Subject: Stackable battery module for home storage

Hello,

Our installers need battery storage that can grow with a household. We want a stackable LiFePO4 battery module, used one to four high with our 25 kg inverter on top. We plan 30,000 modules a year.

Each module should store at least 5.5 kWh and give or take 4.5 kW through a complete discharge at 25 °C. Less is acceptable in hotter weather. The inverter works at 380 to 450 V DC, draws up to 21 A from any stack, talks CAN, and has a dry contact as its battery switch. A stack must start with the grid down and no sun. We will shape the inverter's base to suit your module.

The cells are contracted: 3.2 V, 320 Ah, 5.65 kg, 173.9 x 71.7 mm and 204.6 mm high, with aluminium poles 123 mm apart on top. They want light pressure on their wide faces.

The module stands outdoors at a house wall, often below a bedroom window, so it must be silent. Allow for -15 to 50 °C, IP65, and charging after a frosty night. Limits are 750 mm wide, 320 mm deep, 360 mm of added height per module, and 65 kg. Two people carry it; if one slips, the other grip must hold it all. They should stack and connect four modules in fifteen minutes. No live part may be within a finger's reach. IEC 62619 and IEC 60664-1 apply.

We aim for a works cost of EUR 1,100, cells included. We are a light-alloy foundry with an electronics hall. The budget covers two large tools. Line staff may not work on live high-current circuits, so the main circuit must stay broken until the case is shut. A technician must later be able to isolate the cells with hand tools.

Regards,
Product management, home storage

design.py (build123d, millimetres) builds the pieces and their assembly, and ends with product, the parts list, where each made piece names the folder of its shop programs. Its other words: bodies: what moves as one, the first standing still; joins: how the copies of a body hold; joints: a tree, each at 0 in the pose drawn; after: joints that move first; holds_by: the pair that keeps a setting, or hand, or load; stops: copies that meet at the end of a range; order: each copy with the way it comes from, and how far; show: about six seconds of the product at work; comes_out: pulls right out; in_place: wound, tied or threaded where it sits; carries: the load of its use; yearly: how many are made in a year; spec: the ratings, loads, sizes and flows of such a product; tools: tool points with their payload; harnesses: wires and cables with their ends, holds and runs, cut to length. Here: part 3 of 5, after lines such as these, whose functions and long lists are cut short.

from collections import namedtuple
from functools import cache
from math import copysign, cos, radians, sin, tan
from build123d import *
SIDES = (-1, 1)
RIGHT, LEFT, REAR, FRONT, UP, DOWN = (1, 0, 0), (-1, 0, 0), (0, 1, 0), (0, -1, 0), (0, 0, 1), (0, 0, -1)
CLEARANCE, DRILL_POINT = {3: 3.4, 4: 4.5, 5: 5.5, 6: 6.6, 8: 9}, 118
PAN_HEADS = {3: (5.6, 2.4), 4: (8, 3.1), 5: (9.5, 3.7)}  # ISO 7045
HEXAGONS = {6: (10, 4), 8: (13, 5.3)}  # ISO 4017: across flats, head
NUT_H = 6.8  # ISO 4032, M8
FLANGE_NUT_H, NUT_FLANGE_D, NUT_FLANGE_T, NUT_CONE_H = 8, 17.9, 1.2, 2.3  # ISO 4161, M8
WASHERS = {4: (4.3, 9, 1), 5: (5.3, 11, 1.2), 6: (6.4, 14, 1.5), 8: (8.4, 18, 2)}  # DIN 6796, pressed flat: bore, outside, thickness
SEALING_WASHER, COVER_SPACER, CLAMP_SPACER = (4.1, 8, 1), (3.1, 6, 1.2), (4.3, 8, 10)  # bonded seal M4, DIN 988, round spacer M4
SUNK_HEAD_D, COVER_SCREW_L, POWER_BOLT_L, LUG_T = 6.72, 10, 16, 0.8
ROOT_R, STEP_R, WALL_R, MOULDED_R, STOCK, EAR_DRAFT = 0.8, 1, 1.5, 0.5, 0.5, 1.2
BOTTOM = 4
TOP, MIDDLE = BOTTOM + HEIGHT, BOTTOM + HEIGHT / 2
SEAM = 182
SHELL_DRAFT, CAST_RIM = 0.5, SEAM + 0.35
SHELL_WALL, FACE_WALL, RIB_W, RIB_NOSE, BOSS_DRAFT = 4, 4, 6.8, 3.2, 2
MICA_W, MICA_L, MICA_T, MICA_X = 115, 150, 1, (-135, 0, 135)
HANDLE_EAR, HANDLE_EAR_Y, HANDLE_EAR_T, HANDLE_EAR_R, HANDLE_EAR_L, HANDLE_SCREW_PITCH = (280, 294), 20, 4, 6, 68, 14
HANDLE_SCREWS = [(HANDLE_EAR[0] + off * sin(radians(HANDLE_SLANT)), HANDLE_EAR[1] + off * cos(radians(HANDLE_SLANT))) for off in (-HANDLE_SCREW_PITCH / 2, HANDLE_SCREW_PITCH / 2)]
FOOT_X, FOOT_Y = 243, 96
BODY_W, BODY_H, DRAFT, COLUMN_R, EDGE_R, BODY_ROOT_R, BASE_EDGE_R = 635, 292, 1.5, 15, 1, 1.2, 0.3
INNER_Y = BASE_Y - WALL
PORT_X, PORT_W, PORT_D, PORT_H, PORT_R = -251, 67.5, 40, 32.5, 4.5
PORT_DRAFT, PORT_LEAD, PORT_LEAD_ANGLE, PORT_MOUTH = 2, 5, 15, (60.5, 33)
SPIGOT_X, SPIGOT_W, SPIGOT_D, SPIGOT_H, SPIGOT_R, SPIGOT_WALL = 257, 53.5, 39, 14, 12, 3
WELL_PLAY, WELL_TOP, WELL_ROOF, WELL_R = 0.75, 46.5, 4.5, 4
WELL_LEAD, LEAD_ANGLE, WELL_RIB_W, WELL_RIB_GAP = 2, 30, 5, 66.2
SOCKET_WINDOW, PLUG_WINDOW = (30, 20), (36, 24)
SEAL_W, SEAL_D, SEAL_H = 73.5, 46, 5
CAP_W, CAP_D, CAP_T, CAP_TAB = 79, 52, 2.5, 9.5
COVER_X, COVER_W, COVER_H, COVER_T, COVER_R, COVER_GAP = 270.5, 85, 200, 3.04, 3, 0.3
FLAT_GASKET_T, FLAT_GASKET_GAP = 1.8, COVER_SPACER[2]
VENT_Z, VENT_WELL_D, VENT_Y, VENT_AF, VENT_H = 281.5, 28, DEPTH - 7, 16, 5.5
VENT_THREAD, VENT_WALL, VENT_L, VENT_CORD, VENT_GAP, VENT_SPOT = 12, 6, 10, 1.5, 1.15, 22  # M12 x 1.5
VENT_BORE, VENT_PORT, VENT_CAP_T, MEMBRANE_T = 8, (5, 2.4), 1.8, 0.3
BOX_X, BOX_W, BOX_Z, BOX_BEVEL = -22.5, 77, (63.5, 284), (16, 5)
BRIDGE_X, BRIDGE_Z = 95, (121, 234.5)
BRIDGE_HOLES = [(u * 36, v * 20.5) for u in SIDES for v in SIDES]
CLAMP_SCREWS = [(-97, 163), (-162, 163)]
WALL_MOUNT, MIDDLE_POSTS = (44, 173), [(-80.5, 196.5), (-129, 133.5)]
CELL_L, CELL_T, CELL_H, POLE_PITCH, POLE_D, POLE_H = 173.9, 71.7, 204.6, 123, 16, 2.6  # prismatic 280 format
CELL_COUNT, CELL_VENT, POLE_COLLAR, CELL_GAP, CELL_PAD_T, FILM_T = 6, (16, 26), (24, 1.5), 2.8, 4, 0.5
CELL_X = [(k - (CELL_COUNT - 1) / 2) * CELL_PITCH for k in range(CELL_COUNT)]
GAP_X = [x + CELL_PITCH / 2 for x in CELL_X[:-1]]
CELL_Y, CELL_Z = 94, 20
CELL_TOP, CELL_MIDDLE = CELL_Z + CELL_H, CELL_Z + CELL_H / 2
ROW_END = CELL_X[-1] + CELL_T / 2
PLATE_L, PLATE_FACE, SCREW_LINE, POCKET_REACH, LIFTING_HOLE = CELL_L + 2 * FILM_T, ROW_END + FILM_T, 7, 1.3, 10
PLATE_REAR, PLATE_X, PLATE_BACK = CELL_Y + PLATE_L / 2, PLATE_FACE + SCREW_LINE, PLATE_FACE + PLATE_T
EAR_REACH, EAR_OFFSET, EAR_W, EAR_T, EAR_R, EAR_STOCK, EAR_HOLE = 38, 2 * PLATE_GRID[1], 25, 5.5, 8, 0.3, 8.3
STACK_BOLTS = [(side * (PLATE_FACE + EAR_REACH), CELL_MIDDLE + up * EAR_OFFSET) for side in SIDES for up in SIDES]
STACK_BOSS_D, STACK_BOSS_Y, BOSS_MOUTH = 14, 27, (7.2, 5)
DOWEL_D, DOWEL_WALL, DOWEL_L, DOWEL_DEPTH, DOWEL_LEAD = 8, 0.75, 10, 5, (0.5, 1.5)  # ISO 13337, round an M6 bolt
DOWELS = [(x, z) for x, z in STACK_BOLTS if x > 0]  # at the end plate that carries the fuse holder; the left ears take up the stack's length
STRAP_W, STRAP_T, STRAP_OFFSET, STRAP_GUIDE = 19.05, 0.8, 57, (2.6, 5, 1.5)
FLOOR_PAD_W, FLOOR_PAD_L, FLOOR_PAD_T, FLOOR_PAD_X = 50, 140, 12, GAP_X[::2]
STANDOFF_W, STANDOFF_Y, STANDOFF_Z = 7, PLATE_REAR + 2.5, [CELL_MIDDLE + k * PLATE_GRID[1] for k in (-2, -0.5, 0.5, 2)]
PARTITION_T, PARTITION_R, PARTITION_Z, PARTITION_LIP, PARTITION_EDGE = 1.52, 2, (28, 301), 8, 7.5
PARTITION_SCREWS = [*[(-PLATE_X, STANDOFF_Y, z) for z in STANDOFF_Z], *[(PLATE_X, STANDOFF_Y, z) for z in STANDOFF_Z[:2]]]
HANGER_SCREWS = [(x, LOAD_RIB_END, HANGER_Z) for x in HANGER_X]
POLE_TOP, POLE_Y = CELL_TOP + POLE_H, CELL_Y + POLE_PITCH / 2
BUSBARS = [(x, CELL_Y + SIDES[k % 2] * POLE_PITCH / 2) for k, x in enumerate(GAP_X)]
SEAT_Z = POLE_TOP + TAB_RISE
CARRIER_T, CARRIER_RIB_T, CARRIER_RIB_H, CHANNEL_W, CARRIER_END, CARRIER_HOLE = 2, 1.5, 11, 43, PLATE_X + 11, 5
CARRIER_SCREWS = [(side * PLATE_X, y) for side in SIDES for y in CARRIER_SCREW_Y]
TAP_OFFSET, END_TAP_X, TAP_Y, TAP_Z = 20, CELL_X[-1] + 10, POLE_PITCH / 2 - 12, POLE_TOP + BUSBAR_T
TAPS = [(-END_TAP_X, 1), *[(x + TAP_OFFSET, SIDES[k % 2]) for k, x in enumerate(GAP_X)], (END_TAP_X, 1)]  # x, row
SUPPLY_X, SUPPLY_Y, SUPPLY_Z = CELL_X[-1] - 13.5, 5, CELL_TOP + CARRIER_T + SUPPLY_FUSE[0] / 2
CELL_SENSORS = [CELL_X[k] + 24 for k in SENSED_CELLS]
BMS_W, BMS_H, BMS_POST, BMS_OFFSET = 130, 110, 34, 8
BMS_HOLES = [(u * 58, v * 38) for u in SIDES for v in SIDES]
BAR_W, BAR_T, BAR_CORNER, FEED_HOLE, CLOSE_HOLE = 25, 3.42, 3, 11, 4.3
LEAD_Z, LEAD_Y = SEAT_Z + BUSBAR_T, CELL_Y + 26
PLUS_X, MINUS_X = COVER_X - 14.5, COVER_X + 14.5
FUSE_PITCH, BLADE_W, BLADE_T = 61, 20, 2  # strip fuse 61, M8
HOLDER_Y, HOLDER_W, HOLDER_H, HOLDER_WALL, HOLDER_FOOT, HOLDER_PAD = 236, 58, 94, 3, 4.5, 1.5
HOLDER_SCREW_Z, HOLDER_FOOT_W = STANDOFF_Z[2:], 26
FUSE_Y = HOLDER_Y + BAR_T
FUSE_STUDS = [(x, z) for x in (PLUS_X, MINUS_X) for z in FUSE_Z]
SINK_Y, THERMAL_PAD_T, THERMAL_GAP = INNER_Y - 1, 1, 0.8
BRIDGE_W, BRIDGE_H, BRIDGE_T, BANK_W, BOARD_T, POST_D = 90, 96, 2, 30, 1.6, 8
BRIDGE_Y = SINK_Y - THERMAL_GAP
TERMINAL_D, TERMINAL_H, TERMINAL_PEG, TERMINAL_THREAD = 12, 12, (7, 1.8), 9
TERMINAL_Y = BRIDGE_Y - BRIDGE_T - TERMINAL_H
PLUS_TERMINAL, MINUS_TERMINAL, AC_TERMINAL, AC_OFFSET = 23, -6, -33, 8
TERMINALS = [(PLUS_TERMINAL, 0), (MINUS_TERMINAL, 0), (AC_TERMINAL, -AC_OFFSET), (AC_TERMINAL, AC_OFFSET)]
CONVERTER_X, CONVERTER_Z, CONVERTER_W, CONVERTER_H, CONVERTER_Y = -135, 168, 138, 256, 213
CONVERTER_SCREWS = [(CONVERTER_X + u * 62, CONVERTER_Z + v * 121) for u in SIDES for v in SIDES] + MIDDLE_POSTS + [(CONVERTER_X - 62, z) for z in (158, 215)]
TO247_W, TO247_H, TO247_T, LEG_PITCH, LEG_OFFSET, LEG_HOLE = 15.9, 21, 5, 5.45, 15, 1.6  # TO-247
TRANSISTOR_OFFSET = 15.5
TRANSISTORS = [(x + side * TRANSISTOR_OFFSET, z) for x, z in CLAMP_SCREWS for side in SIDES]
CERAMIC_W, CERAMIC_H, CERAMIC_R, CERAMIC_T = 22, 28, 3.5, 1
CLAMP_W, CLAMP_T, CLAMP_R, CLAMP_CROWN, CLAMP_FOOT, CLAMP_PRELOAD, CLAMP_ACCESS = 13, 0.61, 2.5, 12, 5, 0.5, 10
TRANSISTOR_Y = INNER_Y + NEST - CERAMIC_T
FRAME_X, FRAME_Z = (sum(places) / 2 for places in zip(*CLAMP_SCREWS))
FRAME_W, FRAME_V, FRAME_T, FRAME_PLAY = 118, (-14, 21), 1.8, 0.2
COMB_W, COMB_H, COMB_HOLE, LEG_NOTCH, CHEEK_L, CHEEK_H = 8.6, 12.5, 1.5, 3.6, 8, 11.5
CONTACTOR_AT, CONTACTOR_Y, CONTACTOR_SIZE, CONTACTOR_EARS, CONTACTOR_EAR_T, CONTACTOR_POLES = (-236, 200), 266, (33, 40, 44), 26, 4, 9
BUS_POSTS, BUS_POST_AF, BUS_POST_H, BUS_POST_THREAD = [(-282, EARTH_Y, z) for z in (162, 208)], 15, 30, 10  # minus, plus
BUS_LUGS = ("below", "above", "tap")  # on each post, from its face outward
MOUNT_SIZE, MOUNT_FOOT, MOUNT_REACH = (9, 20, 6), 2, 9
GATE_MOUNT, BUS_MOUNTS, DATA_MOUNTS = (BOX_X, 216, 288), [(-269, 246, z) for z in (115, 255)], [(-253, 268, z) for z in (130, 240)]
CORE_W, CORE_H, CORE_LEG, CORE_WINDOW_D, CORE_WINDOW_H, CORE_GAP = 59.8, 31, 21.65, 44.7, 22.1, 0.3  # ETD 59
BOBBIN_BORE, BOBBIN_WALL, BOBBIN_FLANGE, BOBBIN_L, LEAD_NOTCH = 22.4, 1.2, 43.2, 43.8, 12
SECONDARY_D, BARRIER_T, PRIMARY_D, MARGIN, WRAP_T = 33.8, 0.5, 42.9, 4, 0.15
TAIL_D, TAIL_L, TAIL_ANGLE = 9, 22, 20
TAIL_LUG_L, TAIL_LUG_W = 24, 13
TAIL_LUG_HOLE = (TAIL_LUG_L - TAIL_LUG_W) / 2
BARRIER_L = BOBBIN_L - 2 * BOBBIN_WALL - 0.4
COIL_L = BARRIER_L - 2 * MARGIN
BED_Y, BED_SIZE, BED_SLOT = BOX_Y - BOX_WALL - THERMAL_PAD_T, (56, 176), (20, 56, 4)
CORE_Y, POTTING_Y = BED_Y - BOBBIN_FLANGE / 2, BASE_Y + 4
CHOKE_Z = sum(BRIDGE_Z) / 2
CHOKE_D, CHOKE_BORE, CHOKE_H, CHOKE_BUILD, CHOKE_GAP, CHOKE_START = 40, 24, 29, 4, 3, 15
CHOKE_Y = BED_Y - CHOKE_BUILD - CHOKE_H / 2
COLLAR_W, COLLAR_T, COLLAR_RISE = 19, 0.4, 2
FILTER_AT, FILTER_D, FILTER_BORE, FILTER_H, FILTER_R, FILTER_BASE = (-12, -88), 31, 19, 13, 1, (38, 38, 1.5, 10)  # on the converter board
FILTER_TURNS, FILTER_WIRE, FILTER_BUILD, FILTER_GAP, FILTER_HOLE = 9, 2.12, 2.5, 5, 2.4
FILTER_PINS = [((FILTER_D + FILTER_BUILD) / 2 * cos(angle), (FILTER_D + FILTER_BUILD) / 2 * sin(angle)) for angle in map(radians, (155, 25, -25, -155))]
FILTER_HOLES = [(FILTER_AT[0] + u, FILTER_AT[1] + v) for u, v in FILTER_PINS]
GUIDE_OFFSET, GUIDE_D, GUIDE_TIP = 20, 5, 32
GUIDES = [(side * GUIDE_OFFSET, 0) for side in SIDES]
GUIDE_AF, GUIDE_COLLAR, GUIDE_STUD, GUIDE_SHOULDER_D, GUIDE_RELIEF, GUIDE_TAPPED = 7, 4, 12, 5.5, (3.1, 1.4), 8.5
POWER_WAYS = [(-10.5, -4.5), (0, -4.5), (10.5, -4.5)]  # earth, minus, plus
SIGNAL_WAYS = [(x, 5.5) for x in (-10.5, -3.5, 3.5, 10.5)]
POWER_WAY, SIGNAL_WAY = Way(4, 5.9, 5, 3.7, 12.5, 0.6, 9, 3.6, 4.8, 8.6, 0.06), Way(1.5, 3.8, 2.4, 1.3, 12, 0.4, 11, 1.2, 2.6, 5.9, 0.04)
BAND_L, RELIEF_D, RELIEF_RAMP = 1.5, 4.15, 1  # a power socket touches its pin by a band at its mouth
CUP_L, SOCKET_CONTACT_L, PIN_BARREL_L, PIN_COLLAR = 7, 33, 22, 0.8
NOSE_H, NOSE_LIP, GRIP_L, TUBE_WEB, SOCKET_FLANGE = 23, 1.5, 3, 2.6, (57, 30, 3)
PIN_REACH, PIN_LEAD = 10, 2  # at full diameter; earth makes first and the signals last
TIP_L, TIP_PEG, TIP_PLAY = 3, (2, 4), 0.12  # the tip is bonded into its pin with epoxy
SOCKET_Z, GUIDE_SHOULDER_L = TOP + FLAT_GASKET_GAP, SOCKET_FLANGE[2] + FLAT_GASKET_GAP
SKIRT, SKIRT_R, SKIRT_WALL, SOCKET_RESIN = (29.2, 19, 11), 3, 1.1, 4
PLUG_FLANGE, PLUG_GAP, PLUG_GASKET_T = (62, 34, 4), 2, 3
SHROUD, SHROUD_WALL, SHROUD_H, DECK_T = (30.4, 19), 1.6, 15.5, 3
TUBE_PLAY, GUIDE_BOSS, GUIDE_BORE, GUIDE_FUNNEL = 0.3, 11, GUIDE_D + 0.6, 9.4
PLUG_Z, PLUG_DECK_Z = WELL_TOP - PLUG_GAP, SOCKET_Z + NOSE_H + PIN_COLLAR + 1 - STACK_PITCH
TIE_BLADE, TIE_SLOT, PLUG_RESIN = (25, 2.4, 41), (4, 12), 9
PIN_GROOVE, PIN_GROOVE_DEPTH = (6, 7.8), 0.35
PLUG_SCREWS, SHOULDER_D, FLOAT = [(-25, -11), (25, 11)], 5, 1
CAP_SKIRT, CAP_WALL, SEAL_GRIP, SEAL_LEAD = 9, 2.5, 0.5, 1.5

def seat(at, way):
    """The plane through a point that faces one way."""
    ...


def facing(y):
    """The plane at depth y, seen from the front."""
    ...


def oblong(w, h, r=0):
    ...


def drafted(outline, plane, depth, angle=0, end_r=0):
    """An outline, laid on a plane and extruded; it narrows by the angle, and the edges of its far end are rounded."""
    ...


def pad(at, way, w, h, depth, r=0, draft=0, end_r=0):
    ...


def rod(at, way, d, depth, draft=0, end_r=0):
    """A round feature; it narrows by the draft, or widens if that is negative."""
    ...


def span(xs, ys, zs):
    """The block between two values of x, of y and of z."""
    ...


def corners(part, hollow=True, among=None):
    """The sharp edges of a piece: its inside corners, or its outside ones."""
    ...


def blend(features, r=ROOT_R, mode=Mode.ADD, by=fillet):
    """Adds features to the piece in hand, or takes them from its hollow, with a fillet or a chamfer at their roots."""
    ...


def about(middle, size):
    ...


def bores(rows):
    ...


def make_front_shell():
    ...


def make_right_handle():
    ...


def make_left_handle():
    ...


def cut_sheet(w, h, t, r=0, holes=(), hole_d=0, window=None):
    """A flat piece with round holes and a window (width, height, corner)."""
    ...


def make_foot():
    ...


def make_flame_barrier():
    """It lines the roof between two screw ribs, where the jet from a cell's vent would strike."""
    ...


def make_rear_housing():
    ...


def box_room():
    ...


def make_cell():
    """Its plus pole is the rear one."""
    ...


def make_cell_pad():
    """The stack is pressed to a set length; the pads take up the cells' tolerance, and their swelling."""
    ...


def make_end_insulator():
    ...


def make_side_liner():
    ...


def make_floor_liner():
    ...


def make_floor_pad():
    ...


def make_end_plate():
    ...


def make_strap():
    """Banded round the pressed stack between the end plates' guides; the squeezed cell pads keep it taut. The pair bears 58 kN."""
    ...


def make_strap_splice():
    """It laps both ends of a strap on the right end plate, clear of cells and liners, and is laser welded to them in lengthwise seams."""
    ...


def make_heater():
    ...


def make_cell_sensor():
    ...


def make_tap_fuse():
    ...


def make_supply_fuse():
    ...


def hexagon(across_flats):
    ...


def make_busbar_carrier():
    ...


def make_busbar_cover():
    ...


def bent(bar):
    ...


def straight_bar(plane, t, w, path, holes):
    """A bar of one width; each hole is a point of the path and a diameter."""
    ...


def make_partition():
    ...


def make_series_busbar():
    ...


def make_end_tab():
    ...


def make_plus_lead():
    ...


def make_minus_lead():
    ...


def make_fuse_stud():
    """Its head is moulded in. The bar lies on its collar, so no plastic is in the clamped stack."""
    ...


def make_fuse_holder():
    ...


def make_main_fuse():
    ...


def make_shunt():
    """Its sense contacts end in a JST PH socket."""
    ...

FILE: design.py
# Magnetics

def make_core_half():
    """The gap in the middle leg keeps the core out of saturation when a bridge's half waves differ."""
    with BuildPart() as core:
        extrude(oblong(CORE_W, CORE_LEG + 0.1, 1), CORE_H)
        with BuildSketch():
            Circle(CORE_WINDOW_D / 2)
            Circle(CORE_LEG / 2, mode=Mode.SUBTRACT)
        extrude(amount=CORE_WINDOW_H, mode=Mode.SUBTRACT)
        Cylinder(CORE_LEG / 2 + 1, CORE_GAP, mode=Mode.SUBTRACT)
    return core.part


def sleeve(outer, inner, length, r=0):
    with BuildPart() as ring:
        with BuildSketch(Plane.XZ), Locations(((outer + inner) / 4, 0)):
            RectangleRounded((outer - inner) / 2, length, r) if r else Rectangle((outer - inner) / 2, length)
        revolve(axis=Axis.Z)
    return ring.part


def make_bobbin():
    """Two low flanges keep the secondary a margin in from the barrier's edges."""
    with BuildPart() as bobbin:
        Cylinder(BOBBIN_BORE / 2 + BOBBIN_WALL + 0.2, BOBBIN_L - BOBBIN_WALL)
        for d, apart in ((SECONDARY_D, COIL_L + BOBBIN_WALL + 0.4), (BOBBIN_FLANGE, BOBBIN_L - BOBBIN_WALL)):
            add([pad((0, 0, end * apart / 2), way, d + 2, BOBBIN_WALL, d / 2 + 1, draft=0.5) for end in SIDES for way in (FRONT, REAR)])
            Cylinder(d / 2, BOBBIN_L + 2, mode=Mode.INTERSECT)
        fillet(corners(bobbin.part), BOBBIN_WALL / 4)
        add(span(about(0, LEAD_NOTCH), (-BOBBIN_FLANGE, -BOBBIN_BORE / 2 - 2), (0, BOBBIN_L)), mode=Mode.SUBTRACT)
        add([rod((0, 0, 0), way, BOBBIN_BORE, BOBBIN_L / 2, -0.5) for way in (UP, DOWN)], mode=Mode.SUBTRACT)
    return bobbin.part


def make_secondary_winding():
    return sleeve(SECONDARY_D, BOBBIN_BORE + 2 * BOBBIN_WALL + 0.4, COIL_L)


def make_winding_barrier():
    """Margin tape builds up both its ends beside the primary: the way round its edge from winding to winding is 8.5 long."""
    with BuildPart() as barrier:
        add(sleeve(PRIMARY_D, SECONDARY_D, BARRIER_L))
        add(sleeve(PRIMARY_D, SECONDARY_D + 2 * BARRIER_T, COIL_L), mode=Mode.SUBTRACT)
    return barrier.part


TAILS = [Plane(Rot(0, 0, -TAIL_ANGLE) * seat((0, -(PRIMARY_D + SECONDARY_D) / 4, side * AC_OFFSET), RIGHT).location) for side in SIDES]


def primary_tails():
    return [Solid.make_cylinder(TAIL_D / 2, TAIL_L, tail) for tail in TAILS]


def make_primary_winding():
    """Litz ropes side by side; their starts and their finishes are each twisted into a tail, which takes a lead to the bridge board."""
    with BuildPart() as winding:
        Cylinder(PRIMARY_D / 2, COIL_L)
        add(primary_tails())
        Hole(SECONDARY_D / 2 + BARRIER_T)
    return winding.part


def make_primary_wrap():
    """Three layers of tape over the primary and both margins keep it from the core's outer legs."""
    with BuildPart() as wrap:
        add(sleeve(PRIMARY_D + 2 * WRAP_T, PRIMARY_D, BARRIER_L))
        add(primary_tails(), mode=Mode.SUBTRACT)
    return wrap.part


TAIL_LUG_PLAIN = [([(TAIL_LUG_HOLE, 0, BAR_T)], DOWN, CLEARANCE[5], BAR_T)]


def lug_blank():
    return cut_sheet(TAIL_LUG_L, TAIL_LUG_W, BAR_T, BAR_CORNER)


def make_primary_lug():
    """A litz lead is fused to its far end, close to the washer: at 50 kHz only the skin of solid copper conducts."""
    with BuildPart() as lug:
        add(lug_blank())
        add(bores(TAIL_LUG_PLAIN), mode=Mode.SUBTRACT)
    return lug.part


def make_choke_core():
    """At a permeability of 10 its turns give 14 microhenry; with 23 of the primaries' leads and the transformers' leakage, 5 kW pass at a phase shift of 26 degrees."""
    return sleeve(CHOKE_D, CHOKE_BORE, CHOKE_H, 1.5)


def choke_envelope():
    return sleeve(CHOKE_D + 2 * CHOKE_BUILD, CHOKE_BORE - 2 * CHOKE_BUILD, CHOKE_H + 2 * CHOKE_BUILD, 1.5 + CHOKE_BUILD)


def make_choke_winding():
    """The turns part on the front face, where start and finish leave."""
    with BuildPart() as winding:
        add(choke_envelope())
        add(Rot(0, 0, CHOKE_START) * span((CHOKE_BORE / 2 + 2, CHOKE_D), about(0, CHOKE_GAP), (CHOKE_H / 2 - 2, CHOKE_H)), mode=Mode.SUBTRACT)
        add(make_choke_core(), mode=Mode.SUBTRACT)
    return winding.part


def make_choke_wrap():
    """A collar of tape that stands out of the resin, past the choke's face: the way over its edge to a transformer's core is 10.9 long."""
    outside = CHOKE_D + 2 * CHOKE_BUILD
    return sleeve(outside + 2 * COLLAR_T, outside, COLLAR_W)


def make_filter_core():
    """The bus's common-mode choke: 0.7 millihenry at a permeability of 7,000."""
    return sleeve(FILTER_D, FILTER_BORE, FILTER_H, FILTER_R)


FILTER_RISE = FILTER_BASE[2] + FILTER_BUILD + FILTER_H / 2


def make_filter_winding():
    """Each pole's turns lie in one layer on its half of the ring; all four ends run down through the board."""
    with BuildPart() as winding:
        add(sleeve(FILTER_D + 2 * FILTER_BUILD, FILTER_BORE - 2 * FILTER_BUILD, FILTER_H + 2 * FILTER_BUILD, FILTER_R + FILTER_BUILD))
        add([make_filter_core(), pad((0, 0, FILTER_R - FILTER_H / 2), UP, 2 * FILTER_D, FILTER_GAP, 2 * FILTER_H)], mode=Mode.SUBTRACT)
        add([rod((u, v, 0), DOWN, FILTER_WIRE, FILTER_RISE + BOARD_T + 1.5) for u, v in FILTER_PINS])
    return winding.part


def make_filter_base():
    return cut_sheet(*FILTER_BASE, FILTER_PINS, FILTER_HOLE)


def make_magnetics_bed():
    """The choke bridges a slot, through which the resin rises into its bore."""
    return cut_sheet(*BED_SIZE, THERMAL_PAD_T, 4, window=BED_SLOT)


TRANSFORMERS = [Pos(BOX_X, CORE_Y, z) * Rot(0, turn, 0) for z, turn in zip(BRIDGE_Z, (0, 180))]
CORE_HALVES = [Pos(BOX_X, CORE_Y, z) * Rot(0, turn, 0) for z in BRIDGE_Z for turn in (0, 180)]
CHOKE, BED = seat((BOX_X, CHOKE_Y, CHOKE_Z), FRONT).location, seat((BOX_X, BED_Y, CHOKE_Z), REAR).location
COLLAR = CHOKE * Pos(0, 0, CHOKE_H / 2 + CHOKE_BUILD + COLLAR_RISE - COLLAR_W / 2)


def make_potting():
    with BuildPart() as potting:
        add(box_room())
        split(bisect_by=facing(POTTING_Y), keep=Keep.BOTTOM)
        add([pad((BOX_X, CORE_Y, z - CORE_H), UP, CORE_W, CORE_LEG + 0.1, 2 * CORE_H, 1) for z in BRIDGE_Z], mode=Mode.SUBTRACT)
        add([rod((BOX_X, CORE_Y, z - BOBBIN_L / 2), UP, BOBBIN_FLANGE + 0.1, BOBBIN_L) for z in BRIDGE_Z], mode=Mode.SUBTRACT)
        add([pad((BOX_X, CORE_Y, z), REAR, CORE_LEG, BOBBIN_L, BED_Y - CORE_Y) for z in BRIDGE_Z], mode=Mode.SUBTRACT)
        add([CHOKE * choke_envelope(), COLLAR * make_choke_wrap(), BED * make_magnetics_bed()], mode=Mode.SUBTRACT)
        add(BED * Pos(0, 0, -CHOKE_BUILD / 2) * sleeve(CHOKE_D + CHOKE_BUILD, CHOKE_BORE - CHOKE_BUILD, CHOKE_BUILD), mode=Mode.SUBTRACT)
    return potting.part


# Boards and what cools them

BMS = Plane((-PLATE_FACE - BMS_POST, CELL_Y + BMS_OFFSET, CELL_MIDDLE), x_dir=FRONT, z_dir=LEFT)
CONVERTER = seat((CONVERTER_X, CONVERTER_Y, CONVERTER_Z), FRONT)

FILTER = CONVERTER.location * Pos(*FILTER_AT, BOARD_T)
BRIDGES = [seat((BRIDGE_X, BRIDGE_Y, z), FRONT) for z in BRIDGE_Z]
BOARD_R, BOARD_HOLE = 3, {3: 3.2, 4: 4.3}


def on_converter(places):
    return [(x - CONVERTER_X, z - CONVERTER_Z) for x, z in places]


def make_management_board():
    return cut_sheet(BMS_W, BMS_H, BOARD_T, BOARD_R, BMS_HOLES, BOARD_HOLE[3])


def make_bridge_board():
    """Its capacitor bank reaches past the heat seat."""
    with BuildPart() as board:
        with BuildSketch(), Locations((BANK_W / 2, 0)):
            RectangleRounded(BRIDGE_W + BANK_W, BRIDGE_H, BOARD_R)
        extrude(amount=BRIDGE_T)
        with Locations(*BRIDGE_HOLES):
            Hole(BOARD_HOLE[4] / 2)
        with Locations(*TERMINALS):
            Hole(TERMINAL_PEG[0] / 2 + 0.1)
    return board.part


def make_converter_board():
    with BuildPart() as board:
        add(cut_sheet(CONVERTER_W, CONVERTER_H, BOARD_T, BOARD_R, on_converter(CONVERTER_SCREWS), BOARD_HOLE[3]))
        with Locations(*on_converter(CLAMP_SCREWS)):
            Hole(CLAMP_ACCESS / 2)
        with Locations(*[(u + leg * LEG_PITCH, v + LEG_OFFSET) for u, v in on_converter(TRANSISTORS) for leg in (-1, 0, 1)]):
            Hole(LEG_HOLE / 2)
        with Locations(*FILTER_HOLES):
            Hole(FILTER_HOLE / 2)
    return board.part


def make_bridge_pad():
    return cut_sheet(BRIDGE_W - 1, BRIDGE_H - 1, THERMAL_PAD_T, BOARD_R, BRIDGE_HOLES, POST_D + 1)


def make_board_terminal():
    with BuildPart() as terminal:
        add([rod((0, 0, 0), UP, TERMINAL_D, TERMINAL_H), rod((0, 0, 0), DOWN, *TERMINAL_PEG)])
        add(rod((0, 0, TERMINAL_H), DOWN, 5, TERMINAL_THREAD), mode=Mode.SUBTRACT)
    return terminal.part


def make_ceramic_pad():
    """Both faces are laid in thermal paste."""
    return cut_sheet(CERAMIC_W, CERAMIC_H, CERAMIC_T, CERAMIC_R)


def make_transistor():
    """It lies on its back, with its legs bent up into the board."""
    wide, thick, level, reach = 1.2, 0.6, 2.4, TRANSISTOR_Y - CONVERTER_Y + BOARD_T + 1.5
    with BuildPart() as transistor:
        extrude(oblong(TO247_W, TO247_H, 0.5), TO247_T)
        for leg in (-1, 0, 1):
            add(span(about(leg * LEG_PITCH, wide), (0, LEG_OFFSET), (level, level + thick)))
            add(span(about(leg * LEG_PITCH, wide), about(LEG_OFFSET, thick), (level, reach)))
    return transistor.part


def transistor_clamp():
    """A leaf spring on a spacer. It is drawn free; fitted, each foot presses on the middle of a transistor with 40 N."""
    crown, foot = CLAMP_T / 2, INNER_Y - TRANSISTOR_Y + TO247_T - CLAMP_SPACER[2] - CLAMP_PRELOAD + CLAMP_T / 2
    wing = [(CLAMP_CROWN / 2, crown), (TRANSISTOR_OFFSET - 0.5, foot), (TRANSISTOR_OFFSET + CLAMP_FOOT, foot)]
    return straight_bar(Plane.XZ, CLAMP_T, CLAMP_W, [(-x, z) for x, z in wing[::-1]] + wing, [((0, crown), CLEARANCE[4])])._replace(r=CLAMP_R)


def make_transistor_clamp():
    return bent(transistor_clamp())


def frame_room():
    """The windows for the transistors, and the comb's hollow with a funnel for each leg."""
    with BuildPart(mode=Mode.PRIVATE) as room:
        add(pad((0, LEG_OFFSET, 0), UP, FRAME_W - 2 - 2 * FRAME_T, COMB_W - 2 * FRAME_T, COMB_H - FRAME_T, STEP_R, 0.5, MOULDED_R))
        with Locations(*[(x - FRAME_X, 0) for x, _ in TRANSISTORS]):
            add([pad((0, 0, 0), UP, TO247_W + 2 * FRAME_PLAY, TO247_H + 2 * FRAME_PLAY, FRAME_T + 1, MOULDED_R),
                 pad((0, TO247_H / 2 + 1, 0), UP, TO247_W - 2, 4, LEG_NOTCH, draft=1),
                 *[rod((leg * LEG_PITCH, LEG_OFFSET, COMB_H), DOWN, COMB_HOLE, FRAME_T, -LEAD_ANGLE) for leg in (-1, 0, 1)]])
    return room.part


def make_transistor_frame():
    """It sits on the clamps' spacers. Its windows place the transistors, its cheeks the clamps, and the funnels of its comb the legs for the board's holes."""
    spacers = [x - FRAME_X for x, _ in CLAMP_SCREWS]
    bore, sleeve_h = CLAMP_SPACER[1] + FRAME_PLAY, CLAMP_SPACER[2] + TRANSISTOR_Y - INNER_Y
    with BuildPart() as frame:
        add(pad((0, sum(FRAME_V) / 2, 0), UP, FRAME_W, FRAME_V[1] - FRAME_V[0], FRAME_T, 2))
        blend([pad((0, LEG_OFFSET, 0), UP, FRAME_W - 2, COMB_W, COMB_H, STEP_R + FRAME_T, 0.5, STEP_R),
               *[rod((u, 0, 0), UP, bore + 2.4, sleeve_h, 0.5) for u in spacers],
               *[pad((u, side * ((CLAMP_W + FRAME_T) / 2 + FRAME_PLAY), 0), UP, CHEEK_L, FRAME_T, CHEEK_H, draft=0.5) for u in spacers for side in SIDES]], MOULDED_R)
        add([frame_room(), *[rod((u, 0, sleeve_h), DOWN, bore + 0.1, sleeve_h, 0.5) for u in spacers]], mode=Mode.SUBTRACT)
    return frame.part


def make_sink_sensor():
    with BuildPart() as sensor:
        with BuildSketch():
            with Locations((4, 0)):
                SlotOverall(15, 7)
            Circle(1.6, mode=Mode.SUBTRACT)
        extrude(amount=LUG_T)
        add(rod((6, 0, 2.2), RIGHT, 4, 9))
    return sensor.part


def make_contactor():
    wide, high, deep = CONTACTOR_SIZE
    with BuildPart() as contactor:
        add(cut_sheet(14, 2 * CONTACTOR_EARS + 12, CONTACTOR_EAR_T, 5, [(0, side * CONTACTOR_EARS) for side in SIDES], CLEARANCE[4]))
        extrude(oblong(wide, high, 4), deep)
        add(pad((0, 0, deep), UP, wide - 6, 2, 7))
        add([rod((0, side * CONTACTOR_POLES, deep), DOWN, 4, 9) for side in SIDES], mode=Mode.SUBTRACT)
    return contactor.part


def make_bus_post():
    """Its stud goes into the housing; the lugs of one pole are screwed to the insert in its other end."""
    with BuildPart() as post:
        extrude(hexagon(BUS_POST_AF), BUS_POST_H)
        add(shank(5, BUS_POST_THREAD))
        add(rod((0, 0, BUS_POST_H), DOWN, 5, BUS_POST_THREAD), mode=Mode.SUBTRACT)
    return post.part


def make_tie_mount():
    """The tie passes along its own y, under the saddle."""
    wide, long, high = MOUNT_SIZE
    with BuildPart() as mount:
        with BuildSketch():
            with Locations((0, MOUNT_REACH / 2)):
                RectangleRounded(wide, long, 2)
            Circle(CLEARANCE[3] / 2, mode=Mode.SUBTRACT)
        extrude(amount=MOUNT_FOOT)
        add(span(about(0, wide), about(MOUNT_REACH, 4), (0, high)))
        add(span(about(0, wide - 4), about(MOUNT_REACH, 4), (MOUNT_FOOT, high - 1.5)), mode=Mode.SUBTRACT)
    return mount.part


# Stack connector

WAYS = [(place, POWER_WAY) for place in POWER_WAYS] + [(place, SIGNAL_WAY) for place in SIGNAL_WAYS]
PLUG_H, TIE_BLADE_V = PLUG_Z - PLUG_DECK_Z, 1
SIGNAL_SPAN, SIGNAL_V = 2 * SIGNAL_WAYS[-1][0], SIGNAL_WAYS[-1][1]


def socket_bores():
    """Each contact is gripped in the flange; its fingers are free in the tube."""
    return [rod((u, v, 0), UP, way.barrel - way.grip / 2, NOSE_H - NOSE_LIP, 0.5) for (u, v), way in WAYS]


def skirt_room():
    wide, deep, high = SKIRT
    return pad((0, 0, 0), DOWN, wide - 2 * SKIRT_WALL, deep - 2 * SKIRT_WALL, high, SKIRT_R - SKIRT_WALL, -0.5)


def make_socket_body():
    """A web joins the signal tubes. The skirt lines the housing's window, and keeps the contacts from the earthed metal."""
    root, high = SOCKET_FLANGE[2], NOSE_H - SOCKET_FLANGE[2]
    with BuildPart() as body:
        add([cut_sheet(*SOCKET_FLANGE, 2, GUIDES, GUIDE_SHOULDER_D + 0.3), pad((0, 0, 0), DOWN, *SKIRT, SKIRT_R, 0.5)])
        add([rod((u, v, root), UP, way.tube, high, 0.5) for (u, v), way in WAYS])
        add(pad((0, SIGNAL_V, root), UP, SIGNAL_SPAN, TUBE_WEB, high - NOSE_LIP, draft=0.5))
        fillet(corners(body.part), MOULDED_R)
        add([*socket_bores(), skirt_room()], mode=Mode.SUBTRACT)
        add([rod((u, v, NOSE_H - NOSE_LIP), UP, way.pin + 0.3, NOSE_LIP, -20) for (u, v), way in WAYS], mode=Mode.SUBTRACT)
    return body.part


def make_socket_potting():
    """It seals the contacts, and backs their shoulders against the push of the pins."""
    with BuildPart() as resin:
        add(skirt_room())
        split(bisect_by=Plane.XY.offset(-SOCKET_RESIN))
        add([rod((u, v, 0), DOWN, way.cup, SOCKET_RESIN) for (u, v), way in WAYS], mode=Mode.SUBTRACT)
    return resin.part


def make_socket_gasket():
    return cut_sheet(*SOCKET_FLANGE[:2], FLAT_GASKET_T, 2, GUIDES, GUIDE_SHOULDER_D - 0.3, (*SKIRT[:2], SKIRT_R))


def plug_wire_room():
    return pad((0, 0, PLUG_H), DOWN, SHROUD[0] + 0.6, SHROUD[1] + 0.6, PLUG_H - DECK_T, 2, 1, MOULDED_R)


def tie_blade():
    """It parts the power wires from the signal wires, and ends in three fingers to which the power wires are tied."""
    top = DECK_T + TIE_BLADE[2]
    with BuildPart(mode=Mode.PRIVATE) as blade:
        add(pad((0, TIE_BLADE_V, DECK_T), UP, *TIE_BLADE, draft=0.5))
        add([pad((side * POWER_WAYS[-1][0] / 2, TIE_BLADE_V, top), DOWN, TIE_SLOT[0], SHROUD[1], TIE_SLOT[1], 0, 3, STEP_R) for side in SIDES], mode=Mode.SUBTRACT)
    return blade.part


def plug_cavities():
    """Each power pin stands in a cavity of its own, too narrow for a finger; the signal pins share a slot."""
    with BuildSketch(mode=Mode.PRIVATE) as slot:
        SlotCenterToCenter(SIGNAL_SPAN, SIGNAL_WAY.tube + 2 * TUBE_PLAY)
    return [drafted(slot.sketch, seat((0, SIGNAL_V, -SHROUD_H), UP), SHROUD_H, 0.5, MOULDED_R),
            *[rod((u, v, -SHROUD_H), UP, POWER_WAY.tube + 2 * TUBE_PLAY, SHROUD_H, 0.5, MOULDED_R) for u, v in POWER_WAYS]]


@cache
def make_plug_body():
    """Its origin is on the deck's underside, where the pins come out."""
    neck = PLUG_H - PLUG_FLANGE[2]
    with BuildPart() as body:
        add(pad((0, 0, neck), DOWN, SHROUD[0] + 2 * SHROUD_WALL + 0.8, SHROUD[1] + 2 * SHROUD_WALL + 0.8, neck + SHROUD_H, 2 + SHROUD_WALL, 0.5))
        blend([pad((0, 0, neck), UP, *PLUG_FLANGE, 4), *[rod((u, v, neck), DOWN, GUIDE_BOSS, neck + SHROUD_H, 0.5) for u, v in GUIDES]], MOULDED_R)
        add([plug_wire_room(), *plug_cavities()], mode=Mode.SUBTRACT)
        blend(tie_blade(), MOULDED_R)
        add([rod((u, v, -SHROUD_H), UP, GUIDE_BORE, PLUG_H + SHROUD_H - 2, 0.5, MOULDED_R) for u, v in GUIDES], mode=Mode.SUBTRACT)
        add([rod((u, v, -SHROUD_H), UP, GUIDE_FUNNEL, GUIDE_D, LEAD_ANGLE) for u, v in GUIDES], mode=Mode.SUBTRACT)
        add([rod((u, v, neck), UP, SHOULDER_D + 2 * FLOAT, PLUG_FLANGE[2]) for u, v in PLUG_SCREWS], mode=Mode.SUBTRACT)
        add([rod((u, v, 0), UP, way.barrel - way.grip, DECK_T) for (u, v), way in WAYS], mode=Mode.SUBTRACT)
    return body.part


def make_plug_potting():
    """It seals the pins, and locks them by their grooves."""
    with BuildPart() as resin:
        add(plug_wire_room())
        split(bisect_by=Plane.XY.offset(DECK_T + PLUG_RESIN), keep=Keep.BOTTOM)
        add([make_plug_body(), *[seat((u, v, 0), DOWN).location * pin_contact(way, PIN_REACH) for (u, v), way in WAYS]], mode=Mode.SUBTRACT)
    return resin.part


def make_plug_gasket():
    return cut_sheet(*PLUG_FLANGE[:2], PLUG_GASKET_T, 4, PLUG_SCREWS, SHOULDER_D + 0.5, (*PLUG_WINDOW, 3))


def turned(profile):
    """A round piece from its outline (radius, z), which runs from end to end."""
    with BuildPart(mode=Mode.PRIVATE) as piece:
        with BuildSketch(Plane.XZ):
            Polygon((0, profile[0][1]), *profile, (0, profile[-1][1]), align=None)
        revolve(axis=Axis.Z)
    return piece.part


def socket_profile(way):
    shoulder_z = NOSE_LIP - NOSE_H
    return [(way.fingers / 2, 0), (way.fingers / 2, shoulder_z + GRIP_L + 1), (way.barrel / 2, shoulder_z + GRIP_L), (way.barrel / 2, shoulder_z),
            (way.cup / 2, shoulder_z), (way.cup / 2, -SOCKET_CONTACT_L)]


POWER_BORE = [(POWER_WAY.bore / 2, 0), (POWER_WAY.bore / 2, -BAND_L), (RELIEF_D / 2, -BAND_L - RELIEF_RAMP), (RELIEF_D / 2, -POWER_WAY.depth)]
SIGNAL_BORE = [(SIGNAL_WAY.bore / 2, 0), (SIGNAL_WAY.bore / 2, -SIGNAL_WAY.depth)]


def socket_contact(way, bore):
    """Four sprung fingers, bored under the pin's size, and a solder cup."""
    with BuildPart() as contact:
        add(turned(socket_profile(way)))
        add([turned(bore), rod((0, 0, -SOCKET_CONTACT_L), UP, way.wire, CUP_L)], mode=Mode.SUBTRACT)
        add([Rot(0, 0, turn) * pad((0, 0, 0), DOWN, way.barrel, way.slit, way.split) for turn in (0, 90)], mode=Mode.SUBTRACT)
    return contact.part


def pin_profile(way, reach, pointed=True):
    nose, collar = [(way.pin / 4, reach + way.pin / 2)] if pointed else [], way.barrel / 2 + 0.5
    return [*nose, (way.pin / 2, reach), (way.pin / 2, PIN_COLLAR), (collar, PIN_COLLAR), (collar, 0),
            (way.barrel / 2, 0), (way.barrel / 2, 0.5 - PIN_BARREL_L), (way.barrel / 2 - 0.25, -PIN_BARREL_L)]


def pin_contact(way, reach, pointed=True):
    with BuildPart() as contact:
        add(turned(pin_profile(way, reach, pointed)))
        add(rod((0, 0, -PIN_BARREL_L), UP, way.wire, CUP_L), mode=Mode.SUBTRACT)
        add(Pos(0, 0, -sum(PIN_GROOVE) / 2) * sleeve(2 * way.barrel, way.barrel - 2 * PIN_GROOVE_DEPTH, PIN_GROOVE[1] - PIN_GROOVE[0]), mode=Mode.SUBTRACT)
    return contact.part


def make_power_socket():
    """Each finger presses the pin with 6 N."""
    return socket_contact(POWER_WAY, POWER_BORE)


def make_signal_socket():
    """Each finger presses the seated pin with 2 N."""
    return socket_contact(SIGNAL_WAY, SIGNAL_BORE)


def make_earth_pin():
    return pin_contact(POWER_WAY, PIN_REACH + PIN_LEAD)


def make_power_pin():
    with BuildPart() as pin:
        add(pin_contact(POWER_WAY, PIN_REACH, pointed=False))
        add(rod((0, 0, PIN_REACH), DOWN, *TIP_PEG), mode=Mode.SUBTRACT)
    return pin.part


def make_pin_tip():
    """It keeps a finger from the end of a live pin, and leads the pin into its socket."""
    r, peg, long = POWER_WAY.pin / 2, (TIP_PEG[0] - TIP_PLAY) / 2, TIP_PEG[1] - 0.5
    with BuildPart() as tip:
        add(turned([(r / 2, TIP_L), (r, 0.5), (r, 0), (peg, 0), (peg, 0.5 - long), (peg - 0.2, -long)]))
    return tip.part


def make_signal_pin():
    return pin_contact(SIGNAL_WAY, PIN_REACH - PIN_LEAD)


GUIDE_H, GUIDE_THREAD_L = GUIDE_TIP - GUIDE_SHOULDER_L, GUIDE_STUD - GUIDE_SHOULDER_L - GUIDE_RELIEF[1]
GUIDE_NOSE = [(1.25, GUIDE_H), (2.1, GUIDE_H - 1.2), (GUIDE_D / 2, GUIDE_H - 3), (GUIDE_D / 2, GUIDE_COLLAR)]


def make_guide_pin():
    """Its shoulder seats on the housing, and sets the squeeze of the socket's gasket."""
    with BuildPart() as pin:
        extrude(hexagon(GUIDE_AF), GUIDE_COLLAR)
        add([turned(GUIDE_NOSE), rod((0, 0, 0), DOWN, GUIDE_SHOULDER_D, GUIDE_SHOULDER_L), rod((0, 0, -GUIDE_SHOULDER_L), DOWN, *GUIDE_RELIEF),
             rod((0, 0, -GUIDE_STUD), UP, 4, GUIDE_THREAD_L)])
    return pin.part


def make_port_seal():
    """It closes round the tower of the module below."""
    with BuildPart() as seal:
        add(pad((0, 0, 0), UP, SEAL_W, SEAL_D, SEAL_H, 2 * PORT_R, DRAFT, ROOT_R))
        extrude(oblong(PORT_W - 4 * SEAL_GRIP, PORT_D - 4 * SEAL_GRIP, PORT_R - 2 * SEAL_GRIP), SEAL_H, mode=Mode.SUBTRACT)
        chamfer([edge for end in seal.faces().filter_by(Plane.XY) for edge in end.inner_wires()[0].edges()], SEAL_LEAD)
    return seal.part


def cap(plate, skirt, tab=0):
    """A plate (width, depth, corner) with a hollow skirt that stands in for a tower."""
    with BuildPart() as piece:
        with BuildSketch():
            RectangleRounded(*plate)
            if tab:
                with Locations((-plate[0] / 2, 0)):
                    RectangleRounded(2 * tab, 2 * tab, 4)
        extrude(amount=-CAP_T)
        add(pad((0, 0, 0), UP, *skirt[:2], CAP_SKIRT, skirt[2], PORT_DRAFT))
        chamfer(piece.edges().group_by(Axis.Z)[-1], 1)
        add(pad((0, 0, CAP_SKIRT), DOWN, skirt[0] - 2 * CAP_WALL, skirt[1] - 2 * CAP_WALL, CAP_SKIRT, skirt[2] - CAP_WALL, PORT_DRAFT), mode=Mode.SUBTRACT)
    return piece.part


def make_port_cap():
    return cap((CAP_W, CAP_D, 2 * PORT_R), (PORT_W, PORT_D, PORT_R), CAP_TAB)


def make_spigot_cap():
    grown = WELL_PLAY + SEAL_GRIP / 2
    return cap((SPIGOT_W + 5, SPIGOT_D + 5, WELL_R + 2), (SPIGOT_W + 2 * grown, SPIGOT_D + 2 * grown, WELL_R + SEAL_GRIP / 2))


# Standard parts

def shank(d, length):
    return turned([(d / 2, 0), (d / 2, 0.1 * d - length), (0.4 * d, -length)])


def cross_recess(d, top):
    with BuildPart(mode=Mode.PRIVATE) as recess:
        for plane in (Plane.XZ, Plane.YZ):
            with BuildSketch(plane):
                Polygon((-0.55 * d, top), (-0.2 * d, top - 0.5 * d), (0.2 * d, top - 0.5 * d), (0.55 * d, top), align=None)
            extrude(amount=0.12 * d, both=True)
    return recess.part


@cache
def make_pan_screw(d, length):
    head_d, head_h = PAN_HEADS[d]
    with BuildPart() as screw:
        add(rod((0, 0, 0), UP, head_d, head_h))
        fillet(screw.edges().sort_by(Axis.Z)[-1], head_h / 2)
        add(shank(d, length))
        add(cross_recess(d, head_h), mode=Mode.SUBTRACT)
    return screw.part


def make_cover_screw():
    with BuildPart() as screw:
        add([shank(3, COVER_SCREW_L), rod((0, 0, 0), DOWN, SUNK_HEAD_D, (SUNK_HEAD_D - 3) / 2, 45)])
        extrude(hexagon(2), -1.3, mode=Mode.SUBTRACT)
    return screw.part


@cache
def make_hexagon_bolt(d, length):
    across_flats, head_h = HEXAGONS[d]
    with BuildPart() as bolt:
        extrude(hexagon(across_flats), head_h)
        add(rod((0, 0, head_h), DOWN, across_flats - 0.5, head_h, -60), mode=Mode.INTERSECT)
        add(shank(d, length))
    return bolt.part


@cache
def make_nut():
    with BuildPart() as nut:
        extrude(hexagon(HEXAGONS[8][0]), NUT_H)
        Hole(8 / 2)
    return nut.part


@cache
def make_flange_nut():
    across_flats = HEXAGONS[8][0]
    with BuildPart() as nut:
        extrude(hexagon(across_flats), FLANGE_NUT_H)
        add(turned([(NUT_FLANGE_D / 2, 0), (NUT_FLANGE_D / 2, NUT_FLANGE_T), (across_flats / 2 - 0.1, NUT_CONE_H)]))
        Hole(8 / 2)
    return nut.part


def make_stack_dowel():
    r, (step, lead) = DOWEL_D / 2, DOWEL_LEAD
    with BuildPart() as dowel:
        add(turned([(r - step, 0), (r, lead), (r, DOWEL_L - lead), (r - step, DOWEL_L)]))
        Hole(r - DOWEL_WALL)
        add(span((0, DOWEL_D), about(0, DOWEL_WALL), (0, DOWEL_L)), mode=Mode.SUBTRACT)
    return dowel.part


@cache
def make_ring(bore, outside, thick):
    """A washer or a spacer."""
    with BuildPart() as ring:
        add(rod((0, 0, 0), UP, outside, thick))
        Hole(bore / 2)
    return ring.part


def make_shoulder_screw():
    shoulder = PLUG_FLANGE[2] + PLUG_GAP
    with BuildPart() as screw:
        add([rod((0, 0, 0), UP, 9, 4), rod((0, 0, 0), DOWN, SHOULDER_D, shoulder), shank(4, shoulder + 8)])
        add(drafted(hexagon(2.5), Plane.XY.offset(1.5), 2.5), mode=Mode.SUBTRACT)
    return screw.part


def make_vent():
    """The case breathes through a membrane under the hexagon cap. At 0.2 bar that bursts, and the whole bore is open to the ports in the flats:
    it passes 450 litres a minute at 0.3 bar, where the shell's face is at half its yield. A venting cell gives 150 litres in some minutes."""
    with BuildPart() as vent:
        extrude(hexagon(VENT_AF), VENT_H)
        add(rod((0, 0, VENT_H), DOWN, VENT_AF - 0.5, VENT_H, -60), mode=Mode.INTERSECT)
        add(rod((0, 0, 0), DOWN, VENT_THREAD, VENT_L))
        add(rod((0, 0, -VENT_L), UP, VENT_BORE, VENT_L + VENT_H - VENT_CAP_T), mode=Mode.SUBTRACT)
        with Locations(*[Location((0, 0, VENT_H - VENT_CAP_T - VENT_PORT[1] / 2), (0, 0, turn)) for turn in (0, 60, 120)]):
            Box(VENT_PORT[0], 2 * VENT_AF, VENT_PORT[1], mode=Mode.SUBTRACT)
        Cylinder(VENT_BORE / 2, MEMBRANE_T)
    return vent.part


def make_vent_ring():
    with BuildPart() as ring:
        Torus((VENT_THREAD + VENT_CORD) / 2, VENT_CORD / 2)
    return ring.part


def at(x, y, z, way=UP, turn=0):
    """The place of a piece whose own z points that way, turned about it."""
    return seat((x, y, z), way).location * Rot(0, 0, turn)


TERMINAL_PLACES = [(BRIDGE_X + u, z + v) for z in BRIDGE_Z for u, v in TERMINALS]
TERMINAL_SCREWS = [at(x, TERMINAL_Y - BAR_T, z, FRONT) for x, z in TERMINAL_PLACES]
BUS_SCREWS = [at(x, y - BUS_POST_H - len(BUS_LUGS) * LUG_T, z, FRONT) for x, y, z in BUS_POSTS]
TIE_MOUNTS = [at(WALL_MOUNT[0], INNER_Y, WALL_MOUNT[1], FRONT), at(*GATE_MOUNT, FRONT), *[at(*place, FRONT, 90) for place in BUS_MOUNTS + DATA_MOUNTS]]

if __name__ == "__main__":
    foot, floor_pad, cell, cell_pad = make_foot(), make_floor_pad(), make_cell(), make_cell_pad()
    end_insulator, end_plate, side_liner, strap, cell_sensor = make_end_insulator(), make_end_plate(), make_side_liner(), make_strap(), make_cell_sensor()
    busbar, tab, busbar_cover = make_series_busbar(), make_end_tab(), make_busbar_cover()
    primary_wrap, primary_lug = make_primary_wrap(), make_primary_lug()
    core_half, bobbin, secondary, barrier, primary = make_core_half(), make_bobbin(), make_secondary_winding(), make_winding_barrier(), make_primary_winding()
    bridge_board, bridge_pad, terminal, sink_sensor, tie_mount = make_bridge_board(), make_bridge_pad(), make_board_terminal(), make_sink_sensor(), make_tie_mount()
    ceramic_pad, transistor, clamp = make_ceramic_pad(), make_transistor(), make_transistor_clamp()
    power_socket, signal_socket, power_pin, signal_pin, guide_pin = make_power_socket(), make_signal_socket(), make_power_pin(), make_signal_pin(), make_guide_pin()
    flame_barrier, splice, tap_fuse, pin_tip = make_flame_barrier(), make_strap_splice(), make_tap_fuse(), make_pin_tip()
    stud, dowel, bus_post, shoulder_screw, cover_screw = make_fuse_stud(), make_stack_dowel(), make_bus_post(), make_shoulder_screw(), make_cover_screw()

    assembly = Compound(children=[
        Location() * make_front_shell(),  # Front shell-1
        Location() * make_left_handle(),  # Left handle-1
        Location() * make_right_handle(),  # Right handle-1
        *[at(side * x, HANDLE_EAR_Y + HANDLE_EAR_T, z, REAR) * make_pan_screw(4, 12) for side in SIDES for x, z in HANDLE_SCREWS],  # Handle screw
        *[at(side * FOOT_X, FOOT_Y, 0) * foot for side in SIDES],  # Foot
        *[at(x, CELL_Y, BOTTOM + SHELL_WALL) * floor_pad for x in FLOOR_PAD_X],  # Floor pad
        *[Pos(x, SEAM, TOP - SHELL_WALL) * Rot(SHELL_DRAFT, 0, 0) * Pos(0, CELL_Y - SEAM, -MICA_T) * flame_barrier for x in MICA_X],  # Flame barrier

        *[at(x, CELL_Y, CELL_Z, turn=180 * (k + 1)) * cell for k, x in enumerate(CELL_X)],  # Cell
        *[at(x - CELL_PAD_T / 2, CELL_Y, CELL_MIDDLE, RIGHT) * cell_pad for x in GAP_X],  # Cell pad
        *[at(side * ROW_END, CELL_Y, CELL_MIDDLE, (side, 0, 0)) * end_insulator for side in SIDES],  # End insulator
        *[at(side * PLATE_FACE, CELL_Y, CELL_MIDDLE, (side, 0, 0)) * end_plate for side in SIDES],  # End plate
        *[at(0, CELL_Y + side * CELL_L / 2, CELL_MIDDLE, (0, side, 0)) * side_liner for side in SIDES],  # Side liner
        at(0, CELL_Y, CELL_Z, DOWN) * make_floor_liner(),  # Floor liner-1
        *[at(0, CELL_Y, CELL_MIDDLE + side * STRAP_OFFSET) * strap for side in SIDES],  # Strap

        *[at(PLATE_BACK + STRAP_T, CELL_Y, CELL_MIDDLE + side * STRAP_OFFSET, RIGHT) * splice for side in SIDES],  # Strap splice
        at(0, PLATE_REAR, CELL_MIDDLE, REAR) * make_heater(),  # Heater-1
        *[at(x, STACK_BOSS_Y - DOWEL_DEPTH, z, REAR) * dowel for x, z in DOWELS],  # Stack dowel
        *[at(x, STACK_BOSS_Y + EAR_T, z, REAR) * make_ring(*WASHERS[6]) for x, z in STACK_BOLTS],  # Stack washer
        *[at(x, STACK_BOSS_Y + EAR_T + WASHERS[6][2], z, REAR) * make_hexagon_bolt(6, 25) for x, z in STACK_BOLTS],  # Stack bolt

        at(0, CELL_Y, CELL_TOP) * make_busbar_carrier(),  # Busbar carrier-1
        *[at(x, CELL_Y + y, CELL_TOP + CARRIER_T) * make_pan_screw(4, 10) for x, y in CARRIER_SCREWS],  # Carrier screw
        *[at(x, y, POLE_TOP) * busbar for x, y in BUSBARS],  # Series busbar
        *[at(side * CELL_X[-1], POLE_Y, POLE_TOP, turn=90 - 90 * side) * tab for side in SIDES],  # End tab
        *[at(x, CELL_Y + row * TAP_Y, TAP_Z, turn=90 - 90 * row) * tap_fuse for x, row in TAPS],  # Tap fuse
        at(SUPPLY_X, CELL_Y + SUPPLY_Y, TAP_Z) * make_supply_fuse(),  # Supply fuse-1
        *[at(x, CELL_Y, CELL_TOP) * cell_sensor for x in CELL_SENSORS],  # Cell sensor
        *[at(0, CELL_Y + side * POLE_PITCH / 2, CELL_TOP + CARRIER_RIB_H) * busbar_cover for side in SIDES],  # Busbar cover
        BMS.location * make_management_board(),  # Management board-1
        *[BMS.location * Pos(u, v, BOARD_T) * make_pan_screw(3, 8) for u, v in BMS_HOLES],  # Management screw

        Location() * make_plus_lead(),  # Plus lead-1
        Location() * make_minus_lead(),  # Minus lead-1
        *[at(side * PLATE_X, POLE_Y, SEAT_Z, DOWN) * make_flange_nut() for side in SIDES],  # Tab nut
        *[at(side * PLATE_X, POLE_Y, LEAD_Z + BAR_T) * make_ring(*WASHERS[8]) for side in SIDES],  # Tab washer
        *[at(side * PLATE_X, POLE_Y, LEAD_Z + BAR_T + WASHERS[8][2]) * make_hexagon_bolt(8, POWER_BOLT_L) for side in SIDES],  # Tab bolt
        at(COVER_X, HOLDER_Y, MIDDLE, FRONT) * make_fuse_holder(),  # Fuse holder-1
        *[at(PLATE_X, STANDOFF_Y + HOLDER_FOOT, z, REAR) * make_pan_screw(4, 16) for z in HOLDER_SCREW_Z],  # Holder screw
        *[at(x, HOLDER_Y, z, FRONT, 90) * stud for x, z in FUSE_STUDS],  # Fuse stud
        at(PLUS_X, FUSE_Y, MIDDLE, REAR) * make_main_fuse(),  # Main fuse-1
        at(MINUS_X, FUSE_Y, MIDDLE, REAR) * make_shunt(),  # Shunt-1
        *[at(x, FUSE_Y + BLADE_T, z, REAR) * make_ring(*WASHERS[8]) for x, z in FUSE_STUDS],  # Fuse washer
        *[at(x, FUSE_Y + BLADE_T + WASHERS[8][2], z, REAR, 90) * make_nut() for x, z in FUSE_STUDS],  # Holder nut
        Location() * make_partition(),  # Partition-1
        *[at(x, y + PARTITION_T, z, REAR) * make_pan_screw(4, 12) for x, y, z in PARTITION_SCREWS],  # Partition screw
        *[at(x, y + PARTITION_T, z, REAR) * make_pan_screw(3, 10) for x, y, z in HANGER_SCREWS],  # Hanger screw

        Location() * make_rear_housing(),  # Rear housing-1
